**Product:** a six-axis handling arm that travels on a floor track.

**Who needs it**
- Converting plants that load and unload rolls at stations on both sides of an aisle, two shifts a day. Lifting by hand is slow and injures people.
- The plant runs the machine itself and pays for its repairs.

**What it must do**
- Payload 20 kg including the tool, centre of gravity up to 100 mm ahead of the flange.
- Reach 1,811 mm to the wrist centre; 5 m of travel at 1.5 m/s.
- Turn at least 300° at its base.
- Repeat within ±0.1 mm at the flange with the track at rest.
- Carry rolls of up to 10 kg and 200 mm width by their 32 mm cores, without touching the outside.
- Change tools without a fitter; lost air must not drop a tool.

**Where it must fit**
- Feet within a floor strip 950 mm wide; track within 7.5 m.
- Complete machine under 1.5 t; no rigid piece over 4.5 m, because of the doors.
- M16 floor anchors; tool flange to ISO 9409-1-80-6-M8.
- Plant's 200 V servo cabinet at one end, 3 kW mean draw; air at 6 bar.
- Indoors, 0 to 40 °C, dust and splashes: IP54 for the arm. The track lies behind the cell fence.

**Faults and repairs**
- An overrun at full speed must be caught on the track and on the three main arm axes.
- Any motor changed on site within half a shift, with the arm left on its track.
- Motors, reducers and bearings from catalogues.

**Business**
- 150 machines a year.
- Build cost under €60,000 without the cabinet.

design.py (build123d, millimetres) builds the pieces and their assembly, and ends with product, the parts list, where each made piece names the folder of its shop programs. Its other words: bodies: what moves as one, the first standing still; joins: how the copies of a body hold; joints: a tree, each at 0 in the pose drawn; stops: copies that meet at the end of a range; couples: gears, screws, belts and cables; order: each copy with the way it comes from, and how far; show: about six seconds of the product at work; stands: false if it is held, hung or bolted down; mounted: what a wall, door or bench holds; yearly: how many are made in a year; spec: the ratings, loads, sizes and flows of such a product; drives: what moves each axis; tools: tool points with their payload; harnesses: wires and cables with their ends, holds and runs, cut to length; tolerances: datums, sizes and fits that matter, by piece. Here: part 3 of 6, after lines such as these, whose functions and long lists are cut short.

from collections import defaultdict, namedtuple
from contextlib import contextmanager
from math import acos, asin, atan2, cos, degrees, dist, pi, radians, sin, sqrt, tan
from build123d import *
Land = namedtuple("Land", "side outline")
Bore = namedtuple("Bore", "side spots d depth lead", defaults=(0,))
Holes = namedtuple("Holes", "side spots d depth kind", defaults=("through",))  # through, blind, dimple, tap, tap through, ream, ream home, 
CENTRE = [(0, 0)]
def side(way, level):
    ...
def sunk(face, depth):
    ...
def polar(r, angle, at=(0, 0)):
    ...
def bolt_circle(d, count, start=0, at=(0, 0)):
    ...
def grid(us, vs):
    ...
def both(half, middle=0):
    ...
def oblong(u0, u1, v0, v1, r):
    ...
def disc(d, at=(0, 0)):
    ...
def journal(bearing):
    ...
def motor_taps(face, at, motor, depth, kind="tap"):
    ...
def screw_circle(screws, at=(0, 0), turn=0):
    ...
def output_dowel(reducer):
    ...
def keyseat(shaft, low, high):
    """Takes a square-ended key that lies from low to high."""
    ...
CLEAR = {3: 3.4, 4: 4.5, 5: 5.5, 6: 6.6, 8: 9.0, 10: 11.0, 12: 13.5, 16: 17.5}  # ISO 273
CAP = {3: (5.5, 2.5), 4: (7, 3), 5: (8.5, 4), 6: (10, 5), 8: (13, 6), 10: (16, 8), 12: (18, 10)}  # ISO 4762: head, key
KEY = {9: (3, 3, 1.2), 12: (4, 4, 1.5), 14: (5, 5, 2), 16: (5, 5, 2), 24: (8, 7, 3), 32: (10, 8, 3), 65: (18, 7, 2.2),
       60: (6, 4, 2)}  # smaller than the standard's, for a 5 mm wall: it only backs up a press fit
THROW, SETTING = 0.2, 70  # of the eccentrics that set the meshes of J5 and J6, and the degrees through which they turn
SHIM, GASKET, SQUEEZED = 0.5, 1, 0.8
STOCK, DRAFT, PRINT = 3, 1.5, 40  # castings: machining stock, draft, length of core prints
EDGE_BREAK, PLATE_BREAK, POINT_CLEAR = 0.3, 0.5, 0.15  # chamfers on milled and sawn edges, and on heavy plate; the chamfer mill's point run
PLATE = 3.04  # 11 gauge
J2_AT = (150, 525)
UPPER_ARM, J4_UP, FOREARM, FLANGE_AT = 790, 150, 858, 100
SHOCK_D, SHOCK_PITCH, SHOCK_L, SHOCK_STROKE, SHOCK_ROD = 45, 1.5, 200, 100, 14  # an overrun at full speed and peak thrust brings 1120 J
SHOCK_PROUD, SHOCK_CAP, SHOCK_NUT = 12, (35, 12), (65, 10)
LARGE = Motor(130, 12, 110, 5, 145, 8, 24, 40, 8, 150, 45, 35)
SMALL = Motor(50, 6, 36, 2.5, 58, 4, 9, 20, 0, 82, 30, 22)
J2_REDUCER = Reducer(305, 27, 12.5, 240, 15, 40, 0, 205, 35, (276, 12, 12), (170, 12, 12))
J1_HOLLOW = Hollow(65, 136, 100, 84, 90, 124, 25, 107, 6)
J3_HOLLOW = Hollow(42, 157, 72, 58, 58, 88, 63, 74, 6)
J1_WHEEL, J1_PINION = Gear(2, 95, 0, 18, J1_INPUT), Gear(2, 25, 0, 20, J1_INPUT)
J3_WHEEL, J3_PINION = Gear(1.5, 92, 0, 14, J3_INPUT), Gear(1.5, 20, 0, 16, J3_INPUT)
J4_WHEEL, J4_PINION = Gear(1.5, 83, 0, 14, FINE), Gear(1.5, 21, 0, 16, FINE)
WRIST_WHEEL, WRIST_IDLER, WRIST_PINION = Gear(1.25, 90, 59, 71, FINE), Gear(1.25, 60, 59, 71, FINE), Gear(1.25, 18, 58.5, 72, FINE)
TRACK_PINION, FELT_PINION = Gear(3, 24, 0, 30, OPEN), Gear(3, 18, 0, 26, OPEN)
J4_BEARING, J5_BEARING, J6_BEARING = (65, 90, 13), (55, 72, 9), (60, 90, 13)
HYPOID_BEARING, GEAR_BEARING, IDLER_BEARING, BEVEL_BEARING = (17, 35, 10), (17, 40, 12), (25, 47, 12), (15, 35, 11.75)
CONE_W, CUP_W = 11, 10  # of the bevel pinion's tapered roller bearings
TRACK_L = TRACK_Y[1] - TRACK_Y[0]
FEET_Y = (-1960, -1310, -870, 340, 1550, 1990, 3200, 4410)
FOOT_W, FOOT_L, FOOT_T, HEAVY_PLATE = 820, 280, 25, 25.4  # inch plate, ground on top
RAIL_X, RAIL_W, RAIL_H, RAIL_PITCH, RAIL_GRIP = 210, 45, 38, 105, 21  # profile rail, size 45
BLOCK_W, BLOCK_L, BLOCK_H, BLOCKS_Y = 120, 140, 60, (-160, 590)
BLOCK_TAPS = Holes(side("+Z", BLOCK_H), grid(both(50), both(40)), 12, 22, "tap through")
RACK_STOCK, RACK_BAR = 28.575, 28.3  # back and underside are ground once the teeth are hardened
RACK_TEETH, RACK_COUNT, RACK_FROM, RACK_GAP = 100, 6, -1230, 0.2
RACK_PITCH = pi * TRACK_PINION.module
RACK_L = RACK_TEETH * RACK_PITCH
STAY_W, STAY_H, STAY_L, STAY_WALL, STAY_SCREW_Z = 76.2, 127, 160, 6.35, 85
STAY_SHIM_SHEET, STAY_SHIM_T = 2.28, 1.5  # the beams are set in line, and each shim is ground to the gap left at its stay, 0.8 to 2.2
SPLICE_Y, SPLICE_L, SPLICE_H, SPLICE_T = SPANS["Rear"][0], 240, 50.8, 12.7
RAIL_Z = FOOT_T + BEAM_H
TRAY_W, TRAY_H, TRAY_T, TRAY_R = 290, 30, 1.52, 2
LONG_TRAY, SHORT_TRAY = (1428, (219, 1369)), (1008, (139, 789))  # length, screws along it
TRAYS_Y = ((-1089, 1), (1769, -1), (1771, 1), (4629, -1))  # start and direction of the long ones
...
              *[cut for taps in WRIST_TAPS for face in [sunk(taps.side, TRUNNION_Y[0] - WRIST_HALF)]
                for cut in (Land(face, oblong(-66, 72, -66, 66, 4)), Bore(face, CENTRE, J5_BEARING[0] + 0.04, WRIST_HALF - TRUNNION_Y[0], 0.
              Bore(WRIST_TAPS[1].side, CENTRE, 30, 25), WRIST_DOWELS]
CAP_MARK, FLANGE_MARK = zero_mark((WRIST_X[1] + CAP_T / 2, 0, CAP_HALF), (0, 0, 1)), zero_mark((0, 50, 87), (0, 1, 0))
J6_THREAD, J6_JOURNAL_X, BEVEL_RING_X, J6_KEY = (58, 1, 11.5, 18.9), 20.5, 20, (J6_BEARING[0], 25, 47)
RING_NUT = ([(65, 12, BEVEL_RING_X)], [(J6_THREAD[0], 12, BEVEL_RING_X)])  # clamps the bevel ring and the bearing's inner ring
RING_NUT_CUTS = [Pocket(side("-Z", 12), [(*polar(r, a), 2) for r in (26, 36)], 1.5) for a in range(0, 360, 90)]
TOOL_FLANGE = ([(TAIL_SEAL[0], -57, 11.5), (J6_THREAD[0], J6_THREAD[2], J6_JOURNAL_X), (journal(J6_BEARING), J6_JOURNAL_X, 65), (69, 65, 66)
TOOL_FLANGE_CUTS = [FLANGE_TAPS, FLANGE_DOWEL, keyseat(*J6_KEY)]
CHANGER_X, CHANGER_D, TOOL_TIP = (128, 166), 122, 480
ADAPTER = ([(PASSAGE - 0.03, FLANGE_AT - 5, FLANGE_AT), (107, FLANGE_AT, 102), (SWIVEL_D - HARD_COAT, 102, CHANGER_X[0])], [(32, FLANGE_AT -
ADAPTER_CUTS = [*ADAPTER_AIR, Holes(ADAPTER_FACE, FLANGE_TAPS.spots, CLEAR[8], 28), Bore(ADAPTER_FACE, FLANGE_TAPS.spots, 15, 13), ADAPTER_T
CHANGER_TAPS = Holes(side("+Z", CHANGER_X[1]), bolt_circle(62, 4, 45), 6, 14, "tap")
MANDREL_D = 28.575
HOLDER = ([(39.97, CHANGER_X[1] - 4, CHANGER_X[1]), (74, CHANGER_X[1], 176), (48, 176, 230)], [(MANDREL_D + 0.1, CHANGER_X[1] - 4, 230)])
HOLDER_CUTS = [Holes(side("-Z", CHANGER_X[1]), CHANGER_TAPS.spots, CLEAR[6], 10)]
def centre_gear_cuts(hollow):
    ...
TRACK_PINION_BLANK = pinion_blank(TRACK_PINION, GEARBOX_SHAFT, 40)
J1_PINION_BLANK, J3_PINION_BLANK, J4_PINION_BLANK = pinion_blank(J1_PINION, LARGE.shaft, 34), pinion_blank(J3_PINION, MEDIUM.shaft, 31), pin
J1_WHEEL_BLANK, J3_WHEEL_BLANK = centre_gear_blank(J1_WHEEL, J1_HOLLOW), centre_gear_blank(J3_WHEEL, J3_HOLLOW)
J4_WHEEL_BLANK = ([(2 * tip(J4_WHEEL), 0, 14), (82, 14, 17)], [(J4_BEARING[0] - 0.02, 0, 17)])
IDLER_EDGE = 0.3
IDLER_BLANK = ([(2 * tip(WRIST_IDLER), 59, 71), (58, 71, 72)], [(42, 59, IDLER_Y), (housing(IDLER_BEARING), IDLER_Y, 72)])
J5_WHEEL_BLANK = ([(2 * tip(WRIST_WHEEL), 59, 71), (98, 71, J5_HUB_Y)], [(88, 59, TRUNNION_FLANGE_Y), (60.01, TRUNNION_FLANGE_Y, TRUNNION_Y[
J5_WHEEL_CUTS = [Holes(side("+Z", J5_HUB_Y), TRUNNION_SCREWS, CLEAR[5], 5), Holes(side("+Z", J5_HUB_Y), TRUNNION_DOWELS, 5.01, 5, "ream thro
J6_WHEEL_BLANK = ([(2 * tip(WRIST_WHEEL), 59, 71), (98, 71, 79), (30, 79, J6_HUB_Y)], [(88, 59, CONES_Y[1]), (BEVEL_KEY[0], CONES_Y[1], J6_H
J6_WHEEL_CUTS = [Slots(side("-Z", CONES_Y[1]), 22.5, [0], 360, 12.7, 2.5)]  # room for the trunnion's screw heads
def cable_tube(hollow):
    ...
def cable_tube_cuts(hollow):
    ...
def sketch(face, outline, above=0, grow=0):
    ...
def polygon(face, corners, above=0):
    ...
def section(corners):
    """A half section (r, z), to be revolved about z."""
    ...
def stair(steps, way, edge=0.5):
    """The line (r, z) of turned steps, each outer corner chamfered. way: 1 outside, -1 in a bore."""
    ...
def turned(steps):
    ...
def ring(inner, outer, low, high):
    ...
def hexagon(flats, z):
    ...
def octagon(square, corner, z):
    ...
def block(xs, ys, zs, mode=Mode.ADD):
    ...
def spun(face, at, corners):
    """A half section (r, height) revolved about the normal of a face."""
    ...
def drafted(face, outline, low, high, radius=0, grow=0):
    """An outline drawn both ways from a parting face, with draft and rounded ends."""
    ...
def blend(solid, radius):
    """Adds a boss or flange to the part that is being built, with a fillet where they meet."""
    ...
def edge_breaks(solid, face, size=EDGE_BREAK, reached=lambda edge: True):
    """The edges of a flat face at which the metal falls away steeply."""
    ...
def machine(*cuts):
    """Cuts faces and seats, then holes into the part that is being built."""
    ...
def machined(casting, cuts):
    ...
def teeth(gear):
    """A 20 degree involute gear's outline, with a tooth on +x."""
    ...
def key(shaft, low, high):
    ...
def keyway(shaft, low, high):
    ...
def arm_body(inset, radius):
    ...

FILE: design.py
def upper_arm_casting():
    outward = side("+Y", 0)
    with BuildPart() as skin:
        add(arm_body(0, 10))
        blend(drafted(side("+Y", 160), HATCH, 0, HATCH_Y + STOCK - 160, grow=2), 3)
        for outline, foot, top, radius in ((ARM_LUG, ARM_PARTING, ARM_LUG_TOP, 4), (ARM_DOG, 100, ARM_DOG_TOP, 2)):
            add(drafted(side("-Y", foot), outline, 0, foot - top, radius))
            fillet([edge for edge in edges(Select.NEW) if edge.is_interior], radius)
        add(drafted(side("+Y", ARM_PARTING), ARM_PAD, -10, 36))
        loft([sketch(side("+Z", z), [(x, y, r)]) for (x, y, z), r in ARM_SCOOP], ruled=True, mode=Mode.SUBTRACT)
        add(spun(HUB_FACE, (0, 0), [(0, -11), (58, -11), (66, 0), (0, 0)]), mode=Mode.SUBTRACT)
    bulkhead = plate(side("-Z", ARM_BULKHEAD), disc(2 * HUB_D), GROMMET_T, [disc(GROMMET_D, (0, CONDUIT_Y))])
    with BuildPart() as rib:
        extrude(polygon(side("+Z", 0), [(20, HUB_WEB - 2), (RECESS_D / 2 + 8, HUB_WEB - 2), (RECESS_D / 2 + 8, HUB_WEB + 52)]), 5, both=True)
    with BuildPart() as room:
        add(arm_body(ARM_WALL, 6))
        block(both(HUB_D), (0, 300), (60, UPPER_ARM - 30), Mode.INTERSECT)
        add(spun(outward, (0, 0), [(0, 60), (112, 60), (112, HUB_WEB), (0, HUB_WEB)]), mode=Mode.SUBTRACT)
        add(spun(outward, J3_AT, [(0, 60), (84, 60), (84, HEAD_WEB), (0, HEAD_WEB)]), mode=Mode.SUBTRACT)
        add(spun(ARM_TIE.side, ARM_TIE.spots[0], [(0, -30), (16, -30), (11, 0), (0, 0)]), mode=Mode.SUBTRACT)
        add(spun(outward, (0, 0), [(0, HUB_WEB), (RECESS_D / 2 - 8, HUB_WEB), (RECESS_D / 2 - 3, HUB_WEB + 5), (RECESS_D / 2 + 3, HUB_Y[1] - 1), (RECESS_D / 2 + 1, HUB_Y[1] + PRINT), (0, HUB_Y[1] + PRINT)]))
        add(spun(outward, J3_AT, [(0, HEAD_WEB), (69, HEAD_WEB), (70, HEAD_Y[1] + STOCK), (68, HEAD_Y[1] + PRINT), (0, HEAD_Y[1] + PRINT)]))
        add(drafted(sunk(HATCH_FACE, -STOCK), HATCH_WINDOW, -60, PRINT))
        add(bulkhead, mode=Mode.SUBTRACT)
        add([spun(CONDUIT_TAPS.side, at, [(0, -12), (13, -12), (9, STOCK), (0, STOCK)]) for at in CONDUIT_TAPS.spots], mode=Mode.SUBTRACT)
        extrude(polygon(side("+Z", ARM_LUG_AT[1]), ARM_LUG_RIB), ARM_WALL / 2, both=True, mode=Mode.SUBTRACT)
        add([Rot(0, -angle, 0) * rib.part for angle in HUB_RIBS], mode=Mode.SUBTRACT)
    return skin.part, [room.part]


def hatch_breaks(casting):
    return edge_breaks(machined((casting[0], []), HUB_OUTSIDE[:1]), HATCH_FACE)


def make_upper_arm():
    casting = upper_arm_casting()
    return machined(casting, [*ARM_CUTS, *hatch_breaks(casting), *ARM_MARKS])


def elbow_casting():
    parting, right, drum = side("+Y", 0), ELBOW_Y[0] - STOCK, ELBOW_DRUM_D / 2
    case, wall = J3_CASE_Y + STOCK, J3_MOTOR_Y - STOCK
    with BuildPart() as skin:
        add(drafted(parting, ELBOW_UPPER, right, ELBOW_Y[1], 4))
        blend(drafted(parting, ELBOW_LOWER, right, 8, 4), 4)
        add(drafted(parting, disc(ELBOW_DRUM_D), -30, case, 4))
        add(drafted(parting, ELBOW_BOSS, -26, 4, 3))
        add(spun(parting, (0, 0), [(0, case), (drum - 5, case), (drum - 3, ELBOW_Y[1]), (0, ELBOW_Y[1])]), mode=Mode.SUBTRACT)
    with BuildPart() as gear_room:
        add(spun(parting, (0, 0), [(0, -45), (73, -45), (74, -23), (85, -19), (86, case), (84, case + PRINT), (0, case + PRINT)]))
        extrude(sketch(parting, [(*J3_MOTOR_AT, 21), (-50, 0, 30)], -45), 31)
        for at in J3_MOTOR_TAPS.spots:  # bosses keep the motor's screws out of the grease
            add(spun(parting, at, [(0, -46), (10, -46), (7, -41), (0, -41)]), mode=Mode.SUBTRACT)
    with BuildPart() as heel:
        extrude(sketch(parting, oblong(-157, -60, -73, 120, 34), -47), 47)
        fillet(heel.edges(), 6)
        add(spun(parting, (0, 0), [(0, -48), (113, -48), (113, 1), (0, 1)]), mode=Mode.SUBTRACT)
        for at in J3_MOTOR_TAPS.spots:
            add(spun(parting, at, [(0, -48), (13, -48), (10, -38), (0, -38)]), mode=Mode.SUBTRACT)
    with BuildPart() as room:
        extrude(sketch(parting, ELBOW_UPPER, ELBOW_Y[0] + ELBOW_WALL, -ELBOW_WALL - 3), ELBOW_Y[1] - ELBOW_Y[0] - 2 * ELBOW_WALL)
        extrude(sketch(HOOD_SEAT, HOOD_OPENING, -12), 20)
        block((BULKHEAD[0] - 2, 200), both(200), (0, 300), Mode.SUBTRACT)
        block((-220, -160), both(200), (0, 78), Mode.SUBTRACT)
        add(spun(parting, (0, 0), [(0, wall), (84, wall), (86, -33), (97, -24), (99, -6), (drum + 5, 14), (drum + 5, 100), (0, 100)]), mode=Mode.SUBTRACT)
        extrude(sketch(parting, oblong(-144, 62, -72, 90, 30), wall), ELBOW_Y[0] + ELBOW_WALL - wall)
        add(heel.part)
        add(drafted(sunk(ELBOW_RIGHT, -STOCK), J3_COVER_OUTLINE, -14, PRINT, grow=-7))
    with BuildPart() as nose_room:
        extrude(sketch(J4_FLOOR, J4_ROOM, STOCK, -STOCK), ELBOW_FRONT - BULKHEAD[1] + 2 * STOCK)
    return skin.part, [room.part, gear_room.part, nose_room.part]


def elbow_breaks(casting):
    """The right face takes the edges that it shares with the other two; the short corners are cast round."""
    faced = machined((casting[0], []), [cut for cut in ELBOW_CUTS if isinstance(cut, Land)])
    return [chain for face in (ELBOW_RIGHT, ELBOW_FACE, HOOD_SEAT)
            for chain in edge_breaks(faced, face, reached=lambda edge: edge.length > 40 and (face is ELBOW_RIGHT or edge.center().Y > 0))]


def make_elbow():
    casting = elbow_casting()
    return machined(casting, [*ELBOW_CUTS, *elbow_breaks(casting), ELBOW_MARK])


def j4_housing_casting():
    back, length = sunk(ELBOW_FACE, STOCK), NOSE_END - ELBOW_FRONT + 2 * STOCK
    with BuildPart() as skin:
        add(drafted(back, NOSE_OUTLINE, 0, NOSE_T + STOCK, 4))
        blend(spun(back, J4_AT, [(0, NOSE_T), (82, NOSE_T), (77, NOSE_T + 10), (65, length), (0, length)]), 3)
    with BuildPart() as room:
        add(spun(back, J4_AT, [(0, -PRINT), (39, -PRINT), (41, 0), (41, length), (39, length + PRINT), (0, length + PRINT)]))
    return skin.part, [room.part]

def make_j4_housing():
    return machined(j4_housing_casting(), [*NOSE_CUTS, NOSE_MARK])


def oval(x, height, width):
    across = Plane((x, 0, 0), x_dir=(0, 0, 1), z_dir=(1, 0, 0))
    return Face(Wire([Edge.make_ellipse(width, height, across) if width > height else Edge.make_circle(width, across)]))


def forearm_tube(inset):
    """Round at the elbow, widening to an oval round the wrist motors."""
    ease = [(k / 6, (1 - cos(pi * k / 6)) / 2) for k in range(7)]
    (x0, *small), (x1, *large) = FOREARM_ROUND, FOREARM_OVAL
    rows = [oval(x0 + (x1 - x0) * t, *(a + (b - a) * s - inset for a, b in zip(small, large))) for t, s in ease]
    loft(rows)
    extrude(rows[0], x0 - FOREARM_X[0] - 12, dir=(-1, 0, 0))
    extrude(rows[-1], FOREARM_X[1] - x1 + STOCK, dir=(1, 0, 0))


def forearm_casting():
    with BuildPart() as skin:
        forearm_tube(0)
        extrude(sketch(FOREARM_BACK, disc(COLLAR_D), STOCK), -COLLAR_T - STOCK)
        extrude(sketch(FOREARM_FRONT, END_FLANGE, STOCK), -END_FLANGE_T - STOCK)
        blend(drafted(sunk(SERVICE_FACE, 24), SERVICE_PAD, 0, 24 + STOCK, grow=1), 3)
    with BuildPart() as room:
        forearm_tube(FOREARM_WALL)
        extrude(sketch(FOREARM_BACK, disc(76), PRINT), -PRINT - 20)
        add(drafted(sunk(SERVICE_FACE, -STOCK), SERVICE_WINDOW, -24, PRINT))
        add(spun(FOREARM_TIE.side, FOREARM_TIE.spots[0], [(0, -16), (13, -16), (9, 0), (0, 0)]), mode=Mode.SUBTRACT)
    return skin.part, [room.part]


def make_forearm():
    return machined(forearm_casting(), [*FOREARM_CUTS, FOREARM_MARK])


def fork_casting():
    parting, back = side("+Y", 0), FOREARM_X[1] - STOCK - 2
    root, cheek = FORK_ROOT + STOCK, FORK_GAP - STOCK
    with BuildPart() as skin:
        add(drafted(parting, [(back + 10, -58, 10), (root - 10, -55, 10), (root - 10, 55, 10), (back + 10, 58, 10)], -55, 55, 8))
        add(drafted(sunk(parting, -cheek), EAR_OUTLINE, 0, FORK_HALF + STOCK - cheek, grow=0.6))
        add(drafted(sunk(parting, cheek), on_ear(EAR_OUTLINE, -1), cheek - FORK_HALF - STOCK, 0, grow=0.6))
        for up in (1, -1):  # metal for the fillet at the root of each ear
            add(drafted(sunk(parting, -up * cheek), on_ear(oblong(FORK_ROOT - 10, FORK_ROOT + 13, -56, 30, 4), up), *sorted((0, -up * 10))))
    with BuildPart() as gap:
        add(drafted(parting, oblong(root, 100, -100, 100, 10), -cheek, cheek))
        add(skin.part, mode=Mode.SUBTRACT)
    bores = [spun(side("+Y" if up > 0 else "-Y", 0), *on_ear([CROSS_AT], up), [(0, 2), (18, 2), (20, FORK_HALF + STOCK), (18, FORK_HALF + PRINT), (0, FORK_HALF + PRINT)]) for up in (1, -1)]
    return skin.part, [gap.part, *bores]


def make_fork():
    return machined(fork_casting(), FORK_CUTS + FORK_RIM_CUTS)


def gear_cover_casting():
    rim, top = side("+Y", FORK_HALF - 2), DOME_TOP - FORK_HALF + 2
    with BuildPart() as skin:
        add(drafted(rim, EAR_OUTLINE, 0, EAR_COVER_T + 2, 1))
        add(drafted(CARRIER_LID_SEAT, CARRIER_LID_OUTLINE, 0, 2, grow=-1.5))
        blend(spun(rim, (0, 0), [(0, 6), (59, 6), (54, top - 4), (24, top), (0, top)]), 2)
        blend(drafted(sunk(rim, -6), disc(56, IDLER_AT), 0, AXLE_PAD_Y - FORK_HALF - 2), 1.5)
    return skin.part, [spun(rim, (0, 0), [(0, 0), (54, 0), (50, top - 8.5), (22, top - 3.5), (0, top - 3.5)])]


def make_gear_cover():
    return machined(gear_cover_casting(), EAR_COVER_CUTS)


def wrist_casting():
    rear, front = WRIST_X[0] - STOCK - 2, WRIST_X[1] + STOCK + 2
    outline = [(rear + 34, -28, 34), (0, -WRIST_R + 40, 40), (front - 12, -47, 12), (front - 12, 47, 12), (0, WRIST_R - 40, 40), (rear + 34, 28, 34)]
    with BuildPart() as skin:
        add(drafted(side("+Y", 0), outline, *both(WRIST_HALF + 2), 9))
    with BuildPart() as room:
        add(spun(side("+X", 0), (0, 0), [(0, rear - PRINT), (30, rear - PRINT + 1), (30, 11), (38, 14), (38, front + PRINT - 1), (0, front + PRINT)]))
    return skin.part, [room.part]


def make_wrist_housing():
    return machined(wrist_casting(), [*WRIST_CUTS, *WRIST_PORTS, WRIST_MARK])


# ================================================================ track pieces
def make_foot():
    return plate(FOOT_TOP, FOOT_OUTLINE, FOOT_T, cuts=FOOT_CUTS, edge=PLATE_BREAK)


def make_stay():
    with BuildPart() as stay:
        tube = oblong(0, STAY_W, 0, STAY_H, 2 * STAY_WALL)
        extrude(sketch(side("+Y", 0), tube), STAY_L / 2, both=True)
        extrude(sketch(side("+Y", 0), tube, grow=-STAY_WALL), STAY_L / 2, both=True, mode=Mode.SUBTRACT)
        machine(*STAY_CUTS)
    return stay.part


def make_beam(span, inward):
    rim, void = beam_section(inward)
    with BuildPart() as beam:
        extrude(polygon(side("+Y", span[0]), rim), span[1] - span[0])
        extrude(polygon(side("+Y", span[0]), void), span[1] - span[0], mode=Mode.SUBTRACT)
        near, _, far = beam.edges().group_by(Axis.Y)
        chamfer(near + far, EDGE_BREAK)
        machine(*within(span, beam_cuts(inward)))
    return beam.part


def make_rack():
    m, slope = TRACK_PINION.module, tan(radians(20))
    half = RACK_PITCH / 4
    tooth = [(RACK_BAR - 2.25 * m, -half - 1.25 * m * slope), (RACK_BAR, m * slope - half), (RACK_BAR, half - m * slope), (RACK_BAR - 2.25 * m, half + 1.25 * m * slope)]
    line = [(x, y + (k + 0.5) * RACK_PITCH) for k in range(RACK_TEETH) for x, y in tooth]
    with BuildPart() as rack:
        extrude(polygon(side("+Z", 0), [(0, RACK_GAP), (line[0][0], RACK_GAP), *line, (line[0][0], RACK_L - RACK_GAP), (0, RACK_L - RACK_GAP)]), RACK_BAR)
        machine(RACK_HOLES, RACK_DOWELS)
    return rack.part


def tray_holes(size):
    """Screws of the chain guides; in a long tray also those of the chain's fixed end and of its roller stands."""
    chain = grid(CHAIN_SCREWS, [TRAYS_Y[1][0] - y for y in (FEET_Y[4] + CHAIN_SCREWS_Y[0], *ROLLERS_Y)]) if size == LONG_TRAY else []
    return Holes(side("+Z", TRAY_T), grid(sorted({*GUIDES_X, *(-x for x in GUIDES_X)}), size[1]) + [(-x, y) for x, y in chain], 8, TRAY_T)


def tray(size):
    with BuildPart() as pan:
        trough = oblong(*both(TRAY_W / 2), 0, 2 * TRAY_H, TRAY_R + TRAY_T)
        extrude(sketch(side("+Y", 0), trough), size[0])
        extrude(sketch(side("+Y", 0), trough, grow=-TRAY_T), size[0], mode=Mode.SUBTRACT)
        split(bisect_by=Plane.XY.offset(TRAY_H), keep=Keep.BOTTOM)
        near, _, far = pan.edges().group_by(Axis.Y)
        chamfer(near + far, EDGE_BREAK)  # hands and cables meet the ends; the lips lie beside the beams
        machine(tray_holes(size))
    return pan.part


def make_long_tray():
    return tray(LONG_TRAY)


def make_short_tray():
    return tray(SHORT_TRAY)


def make_chain_guide(span):
    with BuildPart() as guide:
        extrude(polygon(side("+Y", span[0]), GUIDE_SECTION), span[1] - span[0])
        machine(*within(span, GUIDE_CUTS))
    return guide.part


def make_stand_foot():
    return plate(FOOT_TOP, oblong(*both(120), *both(120), 10), FOOT_T, cuts=[PARK_ANCHORS], edge=PLATE_BREAK)


def make_stand_post():
    """Of the same tube as the stays."""
    length = PARK_Z - STAY_WALL - FOOT_T
    with BuildPart() as post:
        tube = oblong(*both(STAY_W / 2), *both(STAY_H / 2), 2 * STAY_WALL)
        extrude(sketch(FOOT_TOP, tube), length)
        extrude(sketch(FOOT_TOP, tube, grow=-STAY_WALL), length, mode=Mode.SUBTRACT)
    return post.part


def make_tool_shelf():
    """A tool hangs by its holder's flange; the heads of the holder's screws drop into notches, which keep it from turning."""
    windows = [disc(60, at) for at in PARK_SEATS] + [disc(11, (x + u, y + v)) for x, y in PARK_SEATS for u, v in CHANGER_TAPS.spots]
    return plate(side("+Z", PARK_Z), oblong(*both(175), *both(75), 10), STAY_WALL, windows)


def make_end_stop():
    with BuildPart() as stop:
        block((-STOP_W, 0), both(STOP_L / 2), (0, STOP_H))
        machine(*STOP_CUTS)
    return stop.part


def make_splice_bar():
    with BuildPart() as bar:
        block((0, SPLICE_T), both(SPLICE_L / 2), both(SPLICE_H / 2))
        machine(SPLICE_SCREWS, SPLICE_DOWELS)
    return bar.part


def make_pusher():
    with BuildPart() as pusher:
        block(both(PUSHER[0] / 2), both(PUSHER[1] / 2), (0, PUSHER[2]))
        machine(PUSHER_SCREWS, PUSHER_TAP)
    return pusher.part


def make_roller_stand():
    with BuildPart() as stand:
        trough = oblong(*both(STAND_W / 2), 0, 2 * STAND_H, STAND_R + STAND_T)
        extrude(sketch(side("+Y", 0), trough), STAND_L / 2, both=True)
        extrude(sketch(side("+Y", 0), trough, grow=-STAND_T), STAND_L / 2, both=True, mode=Mode.SUBTRACT)
        split(bisect_by=Plane.XY.offset(STAND_H), keep=Keep.BOTTOM)
        machine(*STAND_CUTS)
    return stand.part


def plate(face, outline, thickness, windows=(), cuts=(), edge=0):
    """A flat piece that lies under a face. edge: the chamfer round its outline, windows and counterbores, on both sides."""
    with BuildPart() as flat:
        extrude(sketch(face, outline), -thickness)
        for window in windows:
            extrude(sketch(face, window), -thickness, mode=Mode.SUBTRACT)
        machine(*(cut for cut in cuts if not isinstance(cut, Holes)))
        if edge:
            levels = flat.edges().group_by(Axis(face.origin, face.out))
            chamfer(levels[0] + levels[-1], edge)
        machine(*(cut for cut in cuts if isinstance(cut, Holes)))
    return flat.part


def clearances(taps):
    return [disc(CLEAR[taps.d], at) for at in taps.spots]


CARRIAGE = (DECK_TOP, CARRIAGE_OUTLINE, CARRIAGE_T, [disc(96, GEARBOX_AT), CABLE_SLOT], CARRIAGE_CUTS)
BASE_FLOOR = (side("+Z", 0), BASE_PLAN, TRAY_T, [disc(18, at) for at in BASE_BOLTS] + [disc(13, at) for at in BASE_PINS])  # closes the base from below
CONNECTOR_PLATE = (PANEL_OUT, PANEL_OUTLINE, PANEL_T,
                   [oblong(*both(POWER_CUTOUT[0] / 2, POWER_AT[0]), *both(POWER_CUTOUT[1] / 2, POWER_AT[1]), 2), disc(23, SIGNAL_AT), disc(10.4, AIR_AT),
                    oblong(*both(BATTERY_BOX / 2 + 0.5, BATTERY_AT[0]), *both(BATTERY_BOX / 2 + 0.5, BATTERY_AT[1]), 4), *clearances(PANEL_TAPS)], PANEL_CUTS)
DUCT_PLATE = (DUCT_FACE, DUCT_OUTLINE, DUCT_PLATE_T, [SPOUT_MOUTH, disc(DUCT_EYE, J2_AT), *clearances(SPOUT_TAPS)], [DUCT_TAPS, DUCT_TIE, BUSH_TAPS])
CONDUIT_FOOT = (sunk(CONDUIT_TAPS.side, -PLATE), oblong(*both(38), 38, 70, 8), PLATE, clearances(CONDUIT_TAPS))
ARM_HATCH = (sunk(HATCH_FACE, -SQUEEZED - PLATE), HATCH, PLATE, clearances(HATCH_TAPS))
ARM_HEAD_COVER = (sunk(HEAD_OUT, -SQUEEZED - PLATE), HEAD_COVER, PLATE, clearances(HEAD_TAPS))
FOREARM_COVER = (sunk(SERVICE_FACE, -SQUEEZED - PLATE), SERVICE_PAD, PLATE, clearances(SERVICE_TAPS))
CARRIER_LID = (EAR_PORT.side, CARRIER_LID_OUTLINE, CARRIER_LID_T, [], [EAR_PORT, Holes(EAR_PORT.side, CARRIER_LID_SCREWS, CLEAR[4], CARRIER_LID_T)])
STAY_SHIM = (side("+X", STAY_SHIM_T), oblong(*both(STAY_L / 2), *both(30, STAY_SCREW_Z), 3), STAY_SHIM_T, [disc(CLEAR[12], at) for at in STAY_SCREWS])
CARRIER_SHIM = (side("+Z", CARRIER_SEAT[2]), disc(65), SHIM, [disc(CARRIER_SEAT[0] + 0.8), *(disc(CLEAR[4], polar(CARRIER_SLOTS.radius, a)) for a in CARRIER_SLOTS.angles)])


def gasket(taps, outline, window):
    """It lies under a flat cover, and is drawn as cut"""
    return sunk(taps.side, -GASKET), outline, GASKET, [window, *clearances(taps)]


PANEL_GASKET, HATCH_GASKET = gasket(PANEL_TAPS, PANEL_OUTLINE, PANEL_WINDOW), gasket(HATCH_TAPS, HATCH, HATCH_WINDOW)
HEAD_GASKET, FOREARM_GASKET = gasket(HEAD_TAPS, HEAD_COVER, disc(141, J3_AT)), gasket(SERVICE_TAPS, SERVICE_PAD, SERVICE_WINDOW)


def make_panel_gasket():
    return plate(*PANEL_GASKET)


def make_hatch_gasket():
    return plate(*HATCH_GASKET)


def make_head_gasket():
    return plate(*HEAD_GASKET)


def make_forearm_gasket():
    return plate(*FOREARM_GASKET)


def make_carrier_shim():
    return plate(*CARRIER_SHIM)


def make_carrier_lid():
    return plate(*CARRIER_LID)


def make_stay_shim():
    return plate(*STAY_SHIM)


def make_carriage():
    return plate(*CARRIAGE, edge=PLATE_BREAK)


def make_riser():
    return plate(RISER_TOP, RISER_OUTLINE, RISER_T, cuts=RISER_CUTS, edge=PLATE_BREAK)


def make_base_floor():
    with BuildPart() as sheet:
        add(plate(*BASE_FLOOR))
        chamfer([edge for face in sheet.faces().filter_by(Plane.XY) for edge in face.outer_wire().edges()], EDGE_BREAK)
    return sheet.part


def make_connector_plate():
    return plate(*CONNECTOR_PLATE)


def make_duct_plate():
    return plate(*DUCT_PLATE)


def make_arm_hatch():
    return plate(*ARM_HATCH)


def make_arm_head_cover():
    return plate(*ARM_HEAD_COVER)


def make_forearm_cover():
    return plate(*FOREARM_COVER)


def make_encoder_board():
    return plate(side("+Z", BOARD_T), oblong(*both(BOARD_W / 2), *both(BOARD_L / 2), BOARD_R), BOARD_T, [disc(3.2, at) for at in BOARD_HOLES])


# ================================================================ gears and turned pieces
def round_piece(steps, cuts=(), gear=None, keyed=False, edge=0.5):
    outside, bore = steps
    with BuildPart() as piece:
        if gear:
            root = gear.module * (gear.teeth - 2.7)
            revolve(section(stair([(min(d, root), *span) for d, *span in outside], 1, edge) + [(0, outside[-1][2]), (0, outside[0][1])]), Axis.Z)
            extrude(teeth(gear), gear.high - gear.low, dir=(0, 0, 1))
            if bore:
                revolve(section(stair(bore, -1, edge) + [(0, bore[-1][2]), (0, bore[0][1])]), Axis.Z, mode=Mode.SUBTRACT)
        else:
            revolve(turned(steps), Axis.Z)
        if keyed:
            keyway(*bore[-1])
        machine(*cuts)
    return piece.part


def eccentric(steps, ground, cuts):
    d, low, high = ground
    with BuildPart() as piece:
        revolve(turned(steps), Axis.Z)
        add(spun(side("+Z", 0), (0, THROW), [(d / 2, low), (d, low), (d, high), (d / 2, high)]), mode=Mode.SUBTRACT)
        machine(*cuts)
    return piece.part


def make_track_pinion():
    return round_piece(TRACK_PINION_BLANK, gear=TRACK_PINION, keyed=True)


def make_j1_pinion():
    return round_piece(J1_PINION_BLANK, gear=J1_PINION, keyed=True)


def make_j3_pinion():
    return round_piece(J3_PINION_BLANK, gear=J3_PINION, keyed=True)


def make_j4_pinion():
    return round_piece(J4_PINION_BLANK, gear=J4_PINION, keyed=True)


def make_j1_centre_gear():
    return round_piece(J1_WHEEL_BLANK, centre_gear_cuts(J1_HOLLOW), J1_WHEEL)


def make_j3_centre_gear():
    return round_piece(J3_WHEEL_BLANK, centre_gear_cuts(J3_HOLLOW), J3_WHEEL)


def make_j4_gear():
    return round_piece(J4_WHEEL_BLANK, gear=J4_WHEEL, keyed=True)


def make_j5_gear():
    return round_piece(J5_WHEEL_BLANK, J5_WHEEL_CUTS, WRIST_WHEEL)


def make_j6_gear():
    return round_piece(J6_WHEEL_BLANK, J6_WHEEL_CUTS, WRIST_WHEEL, keyed=True)


def make_idler_gear():
    return round_piece(IDLER_BLANK, gear=WRIST_IDLER, edge=IDLER_EDGE)


def make_pinion_shaft():
    return round_piece(CROSS_SHAFT, CROSS_CUTS, WRIST_PINION)


def make_j1_cable_tube():
    return round_piece(cable_tube(J1_HOLLOW), cable_tube_cuts(J1_HOLLOW))


def make_j3_cable_tube():
    return round_piece(cable_tube(J3_HOLLOW), cable_tube_cuts(J3_HOLLOW))


def threaded_shaft(steps, thread, shoulder, cuts):
    d, pitch, _, end = thread
    with BuildPart() as shaft:
        revolve(turned(steps), Axis.Z)
        revolve(ring(d - 1.5 * pitch, d + 1, end, shoulder), Axis.Z, mode=Mode.SUBTRACT)  # thread relief
        machine(*cuts)
    return shaft.part


def make_j4_shaft():
    return threaded_shaft(J4_SHAFT, J4_THREAD, J4_JOURNAL_X, J4_SHAFT_CUTS)


def make_j4_bush():
    return round_piece(J4_BUSH, J4_BUSH_CUTS)


def make_bearing_carrier():
    return eccentric(CARRIER, CARRIER_SEAT, CARRIER_CUTS)


def make_idler_axle():
    return eccentric(IDLER_AXLE, AXLE_SEAT, AXLE_CUTS)


def make_trunnion():
    return round_piece(TRUNNION, TRUNNION_CUTS)


def make_tool_flange():
    return threaded_shaft(TOOL_FLANGE, J6_THREAD, J6_JOURNAL_X, [*TOOL_FLANGE_CUTS, FLANGE_MARK])

def make_ring_nut():
    return round_piece(RING_NUT, RING_NUT_CUTS)


def make_j1_stop_pin():
    return plate(side("+Z", STOP_PIN_L), disc(STOP_PIN_D), STOP_PIN_L)


def make_j3_stop():
    with BuildPart() as stop:
        extrude(sketch(side("+Z", 0), J3_STOP_OUTLINE), J3_STOP_T)
        extrude(sketch(side("+Z", 0), J3_STOP_POST), J3_STOP_H)
        sink = Bore(J3_STOP_SCREWS.side, J3_STOP_SCREWS.spots, J3_STOP_SCREWS.d, J3_STOP_T, (J3_STOP_SINK - J3_STOP_SCREWS.d) / 2)
        machine(sink, *J3_STOP_TAPS)
    return stop.part


def make_shoulder_conduit():
    mouth, end = CONDUIT_ENDS
    bend = [(0, *polar(CONDUIT_R, angle, (CONDUIT_Y + CONDUIT_R, CONDUIT_R))) for angle in (270, 225, 180)]
    path = Wire([Edge.make_line((0, mouth, 0), bend[0]), Edge.make_three_point_arc(*bend), Edge.make_line(bend[2], (0, CONDUIT_Y, end))])
    with BuildPart() as tube:
        sweep(sketch(side("+Y", mouth), disc(CONDUIT_D)) - sketch(side("+Y", mouth), disc(CONDUIT_D - 2 * CONDUIT_WALL)), path)
    return tube.part


def make_conduit_foot():
    return plate(*CONDUIT_FOOT)


def make_duct_bush():
    with BuildPart() as bush:
        outside, bore = DUCT_BUSH
        revolve(section(stair(outside, 1) + [(BUSH_THROAT / 2, BUSH_Y[1])] + stair(bore, -1)[-3::-1]), Axis.Z)
        fillet(bush.edges().filter_by(GeomType.CIRCLE).group_by(Axis.Z)[-1].sort_by(SortBy.RADIUS)[0], BUSH_BELL)
        machine(BUSH_SCREWS)
    return bush.part


def make_tool_adapter():
    return round_piece(ADAPTER, ADAPTER_CUTS)


def make_mandrel():
    return plate(side("+Z", TOOL_TIP), disc(MANDREL_D), TOOL_TIP - CHANGER_X[1])


def make_mandrel_holder():
    return round_piece(HOLDER, HOLDER_CUTS)


def clamp_half_casting():
    bore, (reach, lug) = FOREARM_ROUND[1], CLAMP_LUG
    with BuildPart() as skin:
        add(drafted(side("+X", 0), disc(2 * (bore + CLAMP_WALL)), *both(CLAMP_W / 2)))
        block(both(CLAMP_W / 2), both(reach), (0, lug))
        blend(spun(CLAMP_TIE.side, (0, 0), [(0, -10), (13, -10), (11, 0), (0, 0)]), 3)
        add(drafted(side("+Z", CLAMP_GAP), oblong(*both(CLAMP_W / 2), *both(reach), 6), 0, 70), mode=Mode.INTERSECT)
    return skin.part, [spun(side("+X", 0), (0, 0), [(0, -CLAMP_W), (bore, 2 - CLAMP_W), (bore, CLAMP_W - 2), (0, CLAMP_W)])]


def make_clamp_half():
    return machined(clamp_half_casting(), [CLAMP_SEATS, *CLAMP_CUTS])


# ================================================================ bought units
def make_rail():
    w = RAIL_W / 2
    flank = [(w, 0), (w, 12), (w - 6, 18), (w - 6, 22), (w, 28), (w, RAIL_H - 3), (w - 3, RAIL_H), (15, RAIL_H), (15, RAIL_H - 0.4)]
    top, screws = side("+Z", RAIL_H), grid([0], RAIL_SCREWS_Y)
    with BuildPart() as rail:
        extrude(polygon(side("+Y", 0), flank + [(-x, z) for x, z in flank[::-1]]), TRACK_L)
        machine(Bore(top, screws, 20, RAIL_H - RAIL_GRIP), Holes(top, screws, 14, RAIL_H))
    return rail.part


def make_rail_strip():
    with BuildPart() as strip:
        block(both(15), (0, TRACK_L), (RAIL_H - 0.4, RAIL_H))
    return strip.part


def make_guide_block():
    w = RAIL_W / 2 + 0.04
    flank = [(w, 0), (w, 12.04), (w - 6, 18.04), (w - 6, 21.96), (w, 27.96), (w, RAIL_H - 2.96), (w - 3.5, RAIL_H + 0.54)]
    with BuildPart() as runner:
        block(both(43), both(BLOCK_L / 2), (9.5, BLOCK_H - 3))
        block(both(BLOCK_W / 2), both(50), (BLOCK_H - BLOCK_TAPS.depth, BLOCK_H))
        extrude(polygon(side("+Y", 0), flank + [(-x, z) for x, z in flank[::-1]]), BLOCK_L, both=True, mode=Mode.SUBTRACT)
        machine(BLOCK_TAPS)
    return runner.part


def make_energy_chain():
    """Links in a U: two side plates with a pair of cross bars at each link."""
    across, half = side("+X", 0), CHAIN_H / 2
    links = [((-(k + 0.5) * CHAIN_PITCH, z), 0) for z, count in ((-CHAIN_R, CHAIN_LOWER), (CHAIN_R, CHAIN_UPPER)) for k in range(count)]
    links += [(polar(CHAIN_R, a), a + 90) for a in range(-72, 73, 36)]
    with BuildPart() as chain:
        loop = [(-4000, 0, CHAIN_R), (0, 0, CHAIN_R)]
        extrude(sketch(across, loop, grow=half), CHAIN_W / 2, both=True)
        extrude(sketch(across, loop, grow=-half), CHAIN_W / 2, both=True, mode=Mode.SUBTRACT)
        block(both(CHAIN_W), (-5000, -CHAIN_LOWER * CHAIN_PITCH), (-200, 0), Mode.SUBTRACT)
        block(both(CHAIN_W), (-5000, -CHAIN_UPPER * CHAIN_PITCH), (0, 200), Mode.SUBTRACT)
        tunnel = sketch(across, loop, grow=half - 4).make_holes([sketch(across, loop, grow=4 - half).outer_wire()])
        extrude(tunnel, CHAIN_W / 2 - 8, both=True, mode=Mode.SUBTRACT)
        window = Solid.make_box(CHAIN_W - 16, CHAIN_PITCH - 18, 2 * CHAIN_H, Plane((8 - CHAIN_W / 2, 9 - CHAIN_PITCH / 2, -CHAIN_H)))
        add([Pos(0, *at) * Rot(angle, 0, 0) * window for at, angle in links], mode=Mode.SUBTRACT)
    return chain.part


def make_chain_anchor():
    """The fixed end: a foot with a tie comb, and two cheeks."""
    with BuildPart() as anchor:
        block(both(CHAIN_W / 2 + 4), (-34, 0), (0, 4))
        block(both(28), (-34, -20), (0, 10))
        for x in both(CHAIN_W / 2 + 2):
            block(both(2, x), (-10, 40), (0, CHAIN_H))
        machine(Holes(side("+Z", 4), grid(both(CHAIN_SCREWS[1] - CHAIN_X), [FEET_Y[4] + CHAIN_SCREWS_Y[0] - CHAIN_FIXED_Y]), CLEAR[6], 4))
    return anchor.part


def make_chain_driver():
    """The moving end, under the carriage."""
    thick = DECK - CARRIAGE_T - CHAIN_Z - 2 * CHAIN_R - CHAIN_H / 2 - 0.2
    with BuildPart() as driver:
        block(both(72), (0, 40), (-thick, 0))
        block(both(8), (-34, 0), (-thick, 0))
        for x in both(CHAIN_W / 2 + 2.2):
            block(both(2, x), (0, 40), (-thick - CHAIN_H, 0))
        machine(Holes(side("+Z", 0), [(x - CHAIN_X, y - CHAIN_MOVING_Y) for x, y in CARRIAGE_CHAIN.spots], CLEAR[6], thick))
    return driver.part


def make_buffer(size):
    with BuildPart() as buffer:
        revolve(section([*shank(size.stud, size.stud_l), (size.d / 2, 0), (size.d / 2, size.length - 2), (size.d / 2 - 2, size.length), (0, size.length)]), Axis.Z)
    return buffer.part


def make_shock_body():
    with BuildPart() as body:
        revolve(turned(([(SHOCK_D, -SHOCK_L, 0)], [])), Axis.Z)
        revolve(ring(0, SHOCK_ROD + 0.04, 40 - SHOCK_L, 0), Axis.Z, mode=Mode.SUBTRACT)
    return body.part


def make_shock_rod():
    with BuildPart() as rod:
        revolve(turned(([(SHOCK_ROD, -40, SHOCK_STROKE), (SHOCK_CAP[0], SHOCK_STROKE, SHOCK_STROKE + SHOCK_CAP[1])], [])), Axis.Z)
    return rod.part


def make_levelling_bracket():
    low, high = BRACKET_Z
    with BuildPart() as bracket:
        extrude(polygon(side("+Y", 0), [(0, low), (BRACKET_W, low), (BRACKET_W, low + 20), (8, high - 16), (8, high), (0, high)]), BRACKET_L / 2, both=True)
        block((8, BRACKET_W), both(BRACKET_L / 2 - 8), (low + BRACKET_JACK.depth, high), Mode.SUBTRACT)
        machine(BRACKET_SCREWS, BRACKET_JACK)
    return bracket.part


ROLLER_HALF = STAND_W / 2 - STAND_T
ROLLER_TAPS = [Holes(side(way, z), CENTRE, 6, 16, "tap") for way, z in zip(("-Z", "+Z"), both(ROLLER_HALF))]


def roller_axle(play=0):
    collar = ROLLER_HALF - 8 + play
    return [(12 + play, -ROLLER_HALF + 20 * play, -collar), (16 + play, -collar, collar), (12 + play, collar, ROLLER_HALF - 20 * play)]


def make_roller_axle():
    return round_piece((roller_axle(), []), ROLLER_TAPS)


def make_roller_shell():
    return round_piece(([(ROLLER_D, *both(ROLLER_HALF - 1))], roller_axle(0.05)))


def make_felt_pinion():
    with BuildPart() as pinion:
        extrude(teeth(FELT_PINION), FELT_PINION.high, dir=(0, 0, 1))
        Hole(6.05)
    return pinion.part


def make_felt_axle():
    top = DECK - CARRIAGE_T - RAIL_Z + FELT_PINION.high + 1
    with BuildPart() as axle:
        revolve(turned(([(20, -3, -0.1), (12, -0.1, FELT_PINION.high + 0.1), (18, FELT_PINION.high + 0.1, top), (10, top, top + CARRIAGE_T), (8, top + CARRIAGE_T, top + CARRIAGE_T + 10)], [])), Axis.Z)
    return axle.part


def make_lubricator():
    with BuildPart() as pot:
        revolve(section([(0, -14), (5, -14), (5, 0), (14, 0), (14, 22), (27, 34), (27, 112), (29, 112), (29, 146), (25, 150), (0, 150)]), Axis.Z)
        extrude(sketch(side("+Y", 0), disc(10, (0, 15))), GREASER_PORT)
    return pot.part


# A servo motor: flange face at z = 0, shaft toward +z, power socket on the +x side.
def motor_sockets(motor):
    """Mouths of the power and the encoder socket; both open to the rear."""
    back = motor.stator + motor.brake
    return (motor.square / 2 - 7, 0, -back - 10), (0, 0, -back - motor.encoder)


def make_stator(motor):
    body = motor.square - 2
    with BuildPart() as stator:
        extrude(sketch(side("-Z", 0), oblong(*both(motor.square / 2), *both(motor.square / 2), motor.square / 9)), motor.flange)
        extrude(octagon(body, body - sqrt(2) * (motor.circle - CAP[motor.screw][0] - 2) / 2, -motor.stator), motor.stator - motor.flange)
        revolve(ring(0, motor.pilot - 0.03, 0, motor.pilot_h), Axis.Z)
        revolve(ring(0, motor.shaft + 4.06, -motor.stator, motor.pilot_h), Axis.Z, mode=Mode.SUBTRACT)
        revolve(ring(0, 0.56 * motor.square + 1, 8 - motor.stator, -motor.flange), Axis.Z, mode=Mode.SUBTRACT)
        machine(Holes(side("+Z", 0), bolt_circle(motor.circle, 4, 45), CLEAR[motor.screw], motor.flange))
    return stator.part


def make_rotor(motor):
    back = motor.stator + motor.brake
    with BuildPart() as rotor:
        revolve(turned(([(6, -back - motor.encoder / 2, -back), (motor.shaft + 4, -back, motor.pilot_h + 1), (motor.shaft, motor.pilot_h + 1, motor.shaft_l - 0.5)], [])), Axis.Z)
        revolve(ring(0, 0.56 * motor.square, 8.1 - motor.stator, -motor.flange - 0.1), Axis.Z)  # magnets
        revolve(ring(0, 0.68 * motor.square, -motor.stator - 8, -motor.stator - 4), Axis.Z)  # brake disc
        revolve(ring(0, 0.3 * motor.square, -back - 7, -back - 6), Axis.Z)  # code disc
        key(motor.shaft, motor.pilot_h + 4, motor.shaft_l - 3)
        machine(*motor_end(motor))
    return rotor.part


def motor_end(motor):
    return [Holes(side("+Z", motor.shaft_l - 0.5), CENTRE, motor.end_screw, 2.5 * motor.end_screw, "tap")] if motor.end_screw else []


SEALED_SOCKETS = (LARGE.square / 2 + 15, 0, -LARGE.stator - LARGE.brake - 10), (0, 0, -LARGE.stator - LARGE.brake - LARGE.encoder - 12)  # M23 and M12, on the track's motor


def make_brake(motor, sealed=False):
    body, back = motor.square - 2, motor.stator + motor.brake
    x, _, mouth = (SEALED_SOCKETS if sealed else motor_sockets(motor))[0]
    with BuildPart() as brake:
        extrude(octagon(body, body - sqrt(2) * (motor.circle - CAP[motor.screw][0] - 2) / 2, -back), motor.brake)
        if sealed:
            block((body / 2, x + 13), both(13), (mouth + 20, mouth + 46))
            extrude(sketch(side("+Z", mouth), disc(23, (x, 0))), 20)
        else:
            block((x - 5, x + 5), both(motor.square / 10 + 2), (mouth, -back))
        revolve(ring(0, motor.shaft + 6, -back, -motor.stator), Axis.Z, mode=Mode.SUBTRACT)
        revolve(ring(0, 0.68 * motor.square + 2, -motor.stator - 8.2, -motor.stator - 3.8), Axis.Z, mode=Mode.SUBTRACT)
    return brake.part


def make_encoder(motor, sealed=False):
    back = motor.stator + motor.brake
    with BuildPart() as encoder:
        revolve(ring(0, motor.square - 26, -back - motor.encoder, -back), Axis.Z)
        fillet(encoder.edges().sort_by(Axis.Z)[0], motor.square / 20)
        if sealed:
            revolve(ring(0, 12, SEALED_SOCKETS[1][2], -back - motor.encoder), Axis.Z)
        revolve(ring(0, 0.3 * motor.square + 3, -back - motor.encoder / 2 - 2, -back), Axis.Z, mode=Mode.SUBTRACT)
    return encoder.part


# A cycloidal reducer: the case seats at z = 0, the output lies toward +z.
def make_reducer_case(size):
    r, face, screw = size.out_d / 2 + 0.04, side("+Z", size.flange), size.case_screws[2]
    rear = [(size.spigot - 8, -size.back, -size.spigot_l)] if size.back else []
    nose = [(size.spigot - 4, size.flange, size.nose)] if size.nose else []
    low, high = -max(size.back, size.spigot_l), max(size.flange, size.nose)
    with BuildPart() as case:
        revolve(turned(([*rear, (size.spigot - 0.04, -size.spigot_l, 0), (size.d, 0, size.flange), *nose], [])), Axis.Z)
        races = [(0, low), (r, low), (r, 6 - size.back), (r - 9, 15 - size.back), (r - 9, high - 19), (r, high - 10), (r, high), (0, high)]
        revolve(section(races), Axis.Z, mode=Mode.SUBTRACT)
        revolve(ring(size.spigot - 4.8, size.spigot, -6.9, -3.1), Axis.Z, mode=Mode.SUBTRACT)  # O-ring groove
        machine(Holes(face, screw_circle(size.case_screws), CLEAR[screw], size.flange))
        if size.sunk:
            machine(Bore(face, screw_circle(size.case_screws), CAP[screw][0] + 2, size.sunk))
    return case.part


def output_taps(size, hollow):
    face = side("+Z", size.out_z)
    return [Holes(face, screw_circle(size.out_screws), size.out_screws[2], 22, "tap")] + ([Holes(face, bolt_circle(hollow.tube_circle, 4), 5, 10, "tap")] if hollow else [])


def make_reducer_output(size, hollow=None):
    r, high = size.out_d / 2 - 0.02, max(size.flange, size.nose)
    with BuildPart() as carrier:
        revolve(section([(0, -size.back), (r, -size.back), (r, 6 - size.back), (r - 9, 15 - size.back), (r - 9, high - 19), (r, high - 10),
                         (r, size.out_z - 0.5), (r - 0.5, size.out_z), (0, size.out_z)]), Axis.Z)
        inlet = hollow.sleeve if hollow else 22
        revolve(ring(0, inlet + 0.08, -size.back, 30 - size.back), Axis.Z, mode=Mode.SUBTRACT)
        revolve(ring(0, inlet + 8.1, 9.95 - size.back, 22.05 - size.back), Axis.Z, mode=Mode.SUBTRACT)
        if hollow:
            revolve(ring(0, hollow.tube + 0.05, -size.back, size.out_z), Axis.Z, mode=Mode.SUBTRACT)
        machine(*output_taps(size, hollow), output_dowel(size))
    return carrier.part


def sleeve_taps(hollow):
    return Holes(side("-Z", -hollow.face), bolt_circle(hollow.circle, 6), hollow.screw, 11, "tap through")


def make_reducer_sleeve(size, hollow):
    with BuildPart() as sleeve:
        revolve(ring(hollow.tube + 3, hollow.sleeve - 0.02, -hollow.face - 6, 29 - size.back), Axis.Z)
        revolve(ring(hollow.tube + 3, hollow.sleeve + 8, 10 - size.back, 22 - size.back), Axis.Z)
        revolve(ring(hollow.tube + 3, hollow.flange, -hollow.face, 11 - hollow.face), Axis.Z)
        machine(sleeve_taps(hollow))
    return sleeve.part


def coupling_bore(motor, play=0):
    """Takes the shaft of a motor whose flange is at z = 0."""
    revolve(ring(0, motor.shaft + play, 0, motor.shaft_l), Axis.Z, mode=Mode.SUBTRACT)
    keyway(motor.shaft, 0, motor.shaft_l - 1)


def make_j2_input_gear():
    mesh = DRUM_Y[1] - DRUM_Y[0] - J2_REDUCER.back
    with BuildPart() as gear:
        revolve(turned(([(40, LARGE.pilot_h + 1, mesh - 6), (22, mesh - 6, mesh + 10), (30, mesh + 10, mesh + 22)], [])), Axis.Z)
        coupling_bore(LARGE)
    return gear.part


def make_gearbox_input(motor):
    with BuildPart() as sleeve:
        revolve(ring(0, 2 * motor.shaft, motor.pilot_h + 1, motor.shaft_l + 8), Axis.Z)
        revolve(ring(0, 2 * motor.shaft + 6, motor.shaft_l, motor.shaft_l + 8), Axis.Z)
        coupling_bore(motor)
    return sleeve.part


def gearbox_inlet(face, at, motor):
    """The motor's seat on a gearbox, and the room of the input sleeve."""
    return [Bore(face, [at], motor.pilot, motor.pilot_h + 0.5), Bore(face, [at], 2 * motor.shaft + 0.08, motor.shaft_l),
            Bore(sunk(face, motor.shaft_l - 0.05), [at], 2 * motor.shaft + 6.1, 8.1), motor_taps(face, at, motor, 2 * motor.screw, "tap through")]


def output_end(shaft, z):
    return Holes(side("+Z", z), CENTRE, 10 if shaft > 20 else 5, 22 if shaft > 20 else 12.5, "tap")


# Gearboxes: mounting face at z = 0, output toward +z.
TRACK_INLET = gearbox_inlet(side("-Y", -GEARBOX_INPUT[0]), (0, -GEARBOX_INPUT[1]), LARGE)
PLANETARY_BACK = side("-Z", -PLANETARY_L)._replace(u=Vector(polar(1, J4_MOTOR_TURN)), v=Vector(polar(1, J4_MOTOR_TURN + 90)))
PLANETARY_INLET = gearbox_inlet(PLANETARY_BACK, (0, 0), SMALL)
PLANETARY_SCREWS = Holes(side("-Z", -PLANETARY_FLANGE[1]), bolt_circle(PLANETARY_CIRCLE, 4, 45), CLEAR[5], PLANETARY_FLANGE[1])


def make_track_gearbox():
    reach, height = GEARBOX_INPUT
    with BuildPart() as case:
        extrude(sketch(side("-Z", 0), oblong(*both(GEARBOX_FLANGE[0] / 2), *both(GEARBOX_FLANGE[1] / 2), 10)), GEARBOX_FLANGE[2])
        revolve(turned(([(124, -140, -30), (104, -30, 0), (90, 0, 66)], [])), Axis.Z)
        extrude(sketch(side("-Y", 0), disc(100, (0, -height))), reach - 16)
        extrude(sketch(side("-Y", 16 - reach), oblong(*both(65), *both(65, -height), 14)), 16)
        revolve(ring(0, 40.08, -120, 66), Axis.Z, mode=Mode.SUBTRACT)
        revolve(ring(0, 112.1, -height - 10.05, 20.05 - height), Axis.Z, mode=Mode.SUBTRACT)
        machine(*TRACK_INLET, Holes(side("+Z", 0), grid(both(58), both(50)), 12.5, GEARBOX_FLANGE[2]))
    return case.part


def make_track_gearbox_output():
    with BuildPart() as shaft:
        revolve(turned(([(40, -119, GEARBOX_DROP - 40), (GEARBOX_SHAFT, GEARBOX_DROP - 40, GEARBOX_DROP - 0.5)], [])), Axis.Z)
        revolve(ring(0, 112, -GEARBOX_INPUT[1] - 10, 20 - GEARBOX_INPUT[1]), Axis.Z)
        key(GEARBOX_SHAFT, GEARBOX_DROP - 36, GEARBOX_DROP - 4)
        machine(output_end(GEARBOX_SHAFT, GEARBOX_DROP - 0.5))
    return shaft.part


def make_j4_gearbox():
    with BuildPart() as case:
        revolve(turned(([(PLANETARY_D, 22 - PLANETARY_L, 0), (PLANETARY_PILOT[0] - 0.03, 0, PLANETARY_PILOT[1])], [])), Axis.Z)
        extrude(sketch(side("-Z", 0), oblong(*both(PLANETARY_FLANGE[0] / 2), *both(PLANETARY_FLANGE[0] / 2), 6)), PLANETARY_FLANGE[1])
        extrude(sketch(PLANETARY_BACK, oblong(*both(SMALL.square / 2), *both(SMALL.square / 2), 5)), -22)
        revolve(ring(0, 25.08, -32, PLANETARY_PILOT[1]), Axis.Z, mode=Mode.SUBTRACT)
        revolve(ring(0, 40.1, -31.05, -11.95), Axis.Z, mode=Mode.SUBTRACT)
        machine(*PLANETARY_INLET, PLANETARY_SCREWS)
    return case.part


def make_j4_gearbox_output():
    d, end = PLANETARY_SHAFT
    with BuildPart() as shaft:
        revolve(turned(([(16, -31.9, -31), (40, -31, -12), (25, -12, end - 21.5), (d, end - 21.5, end)], [])), Axis.Z)
        key(d, end - 19, end - 3)
        machine(output_end(d, end))
    return shaft.part


PINION_THREAD = (HYPOID_BEARING[0], SMALL.pilot_h + 1.5, HYPOID_BEARINGS_X[0], 1)


def make_hypoid_pinion(radius):
    """It runs in bearings of its own; the motor's keyed shaft slides into it and brings torque alone."""
    r, start, shoulder = journal(HYPOID_BEARING) / 2, PINION_THREAD[1], HYPOID_SHOULDER + SHIM
    with BuildPart() as pinion:
        revolve(section([(0, start), (r - 0.5, start), (r, start + 0.5), (r, shoulder), (10.5, shoulder), (10.5, 34.5), (5, 35.5), (5, 37), (radius, 37.5), (radius - 1, 48), (0, 48)]), Axis.Z)
        coupling_bore(SMALL, 0.04)
    return pinion.part


def make_hypoid_ring(pinion_radius):
    r, hub = HYPOID_KEY[0] / 2, CARRIER_Y[0]
    with BuildPart() as wheel:
        revolve(section([(r, 10), (13, 10), (15, pinion_radius + 0.1), (22.5, pinion_radius + 0.6), (22.5, 18), (11.5, 21), (11.5, hub), (r + 0.5, hub), (r, hub - 0.5)]), Axis.Z)
        keyway(HYPOID_KEY[0], 0, hub)
    return wheel.part


BEVEL_END = Holes(side("+Z", J6_HUB_Y - 0.5), CENTRE, 5, 12, "tap")


def make_bevel_pinion():
    shoulder, step = CONES_Y[0] - SHIM, CONES_Y[1] - 0.5
    shaft = stair([(19, 43, shoulder), (journal(BEVEL_BEARING), shoulder, step), (BEVEL_KEY[0] + 0.025, step, J6_HUB_Y - 0.5)], 1)
    with BuildPart() as pinion:
        revolve(section([(0, 31.5), (10.4, 31.5), (13.4, 40.5), (13.4, 42), *shaft[1:], (0, J6_HUB_Y - 0.5)]), Axis.Z)
        machine(BEVEL_END, keyseat(*BEVEL_KEY))
    return pinion.part


def make_bevel_ring():
    with BuildPart() as wheel:
        revolve(section([(29.99, BEVEL_RING_X), (32.8, BEVEL_RING_X), (32.8, 11), (40.5, 13.6), (41, 16), (41, 26), (35.5, 28), (35.5, 50), (34.5, J6_BEARING_X), (29.99, J6_BEARING_X)]), Axis.Z)
        keyway(J6_BEARING[0], 0, J6_BEARING_X)
    return wheel.part


def make_taper_ring(outer):
    """The cone's back face lies at z = 0."""
    bore, d, width = BEVEL_BEARING
    span = (width - CUP_W, width) if outer else (0, CONE_W)
    race = [(13 - z / 4 + 0.02 * outer, z) for z in span]
    with BuildPart() as half:
        revolve(section(race + stair([(d if outer else bore, *span)], 1 if outer else -1, 0.3)[::-1]), Axis.Z)
    return half.part


def make_bearing_ring(size, outer):
    bore, d, width = size
    r = bore / 2 + 0.16 * (d - bore) + 0.02 * outer
    race = [(r, 0), (r, 0.25 * width), (r - 0.12 * width, 0.4 * width), (r - 0.12 * width, 0.6 * width), (r, 0.75 * width), (r, width)]
    with BuildPart() as half:
        revolve(section(race + stair([(d if outer else bore, 0, width)], 1 if outer else -1, 0.3)[::-1]), Axis.Z)
    return half.part


def make_lip_seal(size):
    r, rim, width = size[0] / 2, size[1] / 2, size[2]
    with BuildPart() as seal:
        revolve(section([(r + 0.6, 0), (rim, 0), (rim, width), (rim - 1.5, width), (rim - 1.5, 1.5), (r + 2.2, 1.5), (r + 2.2, width - 1), (r + 0.8, width - 1), (r, width - 2)]), Axis.Z)
    return seal.part


def make_o_ring(bore, cord):
    with BuildPart() as seal:
        Torus((bore + cord) / 2, cord / 2)
    return seal.part


def make_grommet():
    with BuildPart() as grommet:
        revolve(turned(([(GROMMET_D + 6, -2, 0), (GROMMET_D, 0, GROMMET_T), (GROMMET_D + 6, GROMMET_T, GROMMET_T + 2)], [(CONDUIT_D - 1.2, -2, GROMMET_T + 2)])), Axis.Z)
    return grommet.part


def make_v_ring():
    r = CONDUIT_D / 2 - 0.6
    with BuildPart() as seal:
        revolve(section([(r, 0), (r + 5, 0), (r + 5, 4), (r + 1.5, 4.4), (r + 5.5, V_RING_W - 1), (r + 5.5, V_RING_W), (r + 4.5, V_RING_W), (r, 5.2)]), Axis.Z)
    return seal.part


def make_end_bush():
    bore = CONDUIT_D - 2 * CONDUIT_WALL
    with BuildPart() as bush:
        revolve(ring(bore - 2, bore + 0.08, -8, 0), Axis.Z)
        revolve(ring(bore - 2, CONDUIT_D + 4, 0, 4), Axis.Z)
        fillet(bush.edges().group_by(Axis.Z)[-1], 2)
    return bush.part


def make_locknut(thread, d, height):
    with BuildPart() as nut:  # DIN 981
        revolve(turned(([(d, 0, height)], [(thread, 0, height)])), Axis.Z)
        with PolarLocations(d / 2, 4):
            Box(3 + d / 26, 2.5 + d / 18, 3 * height, mode=Mode.SUBTRACT)
    return nut.part


def make_key(shaft, low, high):
    width, height, _ = KEY[shaft]
    with BuildPart() as feather:  # form B
        block((0, height), both(width / 2), (0, high - low))
    return feather.part


def make_washer(inner, outer, thickness):
    with BuildPart() as washer:
        revolve(ring(inner, outer, 0, thickness), Axis.Z)
    return washer.part


def make_spacer(bore, d, thickness):
    return make_washer(bore + 0.1, d - 0.1, thickness)


def make_dowel(d, length):
    with BuildPart() as pin:
        revolve(turned(([(d, 0, length)], [])), Axis.Z)
    return pin.part


def shank(d, length):
    return [(0, -length), (d / 2 - 0.5, -length), (d / 2, 0.5 - length), (d / 2, 0)]


def make_cap_screw(d, length):
    (head, socket), high = CAP[d], d
    with BuildPart() as screw:
        revolve(section([*shank(d, length), (head / 2, 0), (head / 2, 0.9 * high), (0.45 * head, high), (0, high)]), Axis.Z)
        extrude(hexagon(socket, 0.45 * high), d, mode=Mode.SUBTRACT)
    return screw.part


def make_button_screw(d, length):
    head, high = {4: 7.6, 5: 9.5, 6: 10.5}[d], 0.55 * d
    with BuildPart() as screw:
        revolve(section([*shank(d, length), (head / 2, 0), (head / 2, 0.15 * high), (0.45 * head, 0.4 * high), (0.24 * head, high), (0, high)]), Axis.Z)
        extrude(hexagon(CAP[d - 1][1], 0.3 * high), d, mode=Mode.SUBTRACT)
    return screw.part


def make_countersunk_screw(d, length):
    with BuildPart() as screw:
        revolve(section([*shank(d, length)[:-1], (d / 2, -0.62 * d), (1.12 * d, 0), (0, 0)]), Axis.Z)
        extrude(hexagon(0.6 * d, -0.36 * d), d, mode=Mode.SUBTRACT)
    return screw.part


def make_hex_bolt(d, length):
    with BuildPart() as bolt:
        revolve(section([*shank(d, length), (0, 0)]), Axis.Z)
        extrude(hexagon(1.5 * d, 0), 0.625 * d)
    return bolt.part


def make_set_screw(d, length):
    with BuildPart() as screw:
        revolve(section([*shank(d, length), (0, 0)]), Axis.Z)
        extrude(hexagon(d / 2, -0.39 * d), d, mode=Mode.SUBTRACT)
    return screw.part


def make_nut(d, flats, height):
    with BuildPart() as nut:
        extrude(hexagon(flats, 0), height)
        Hole(d / 2)
    return nut.part
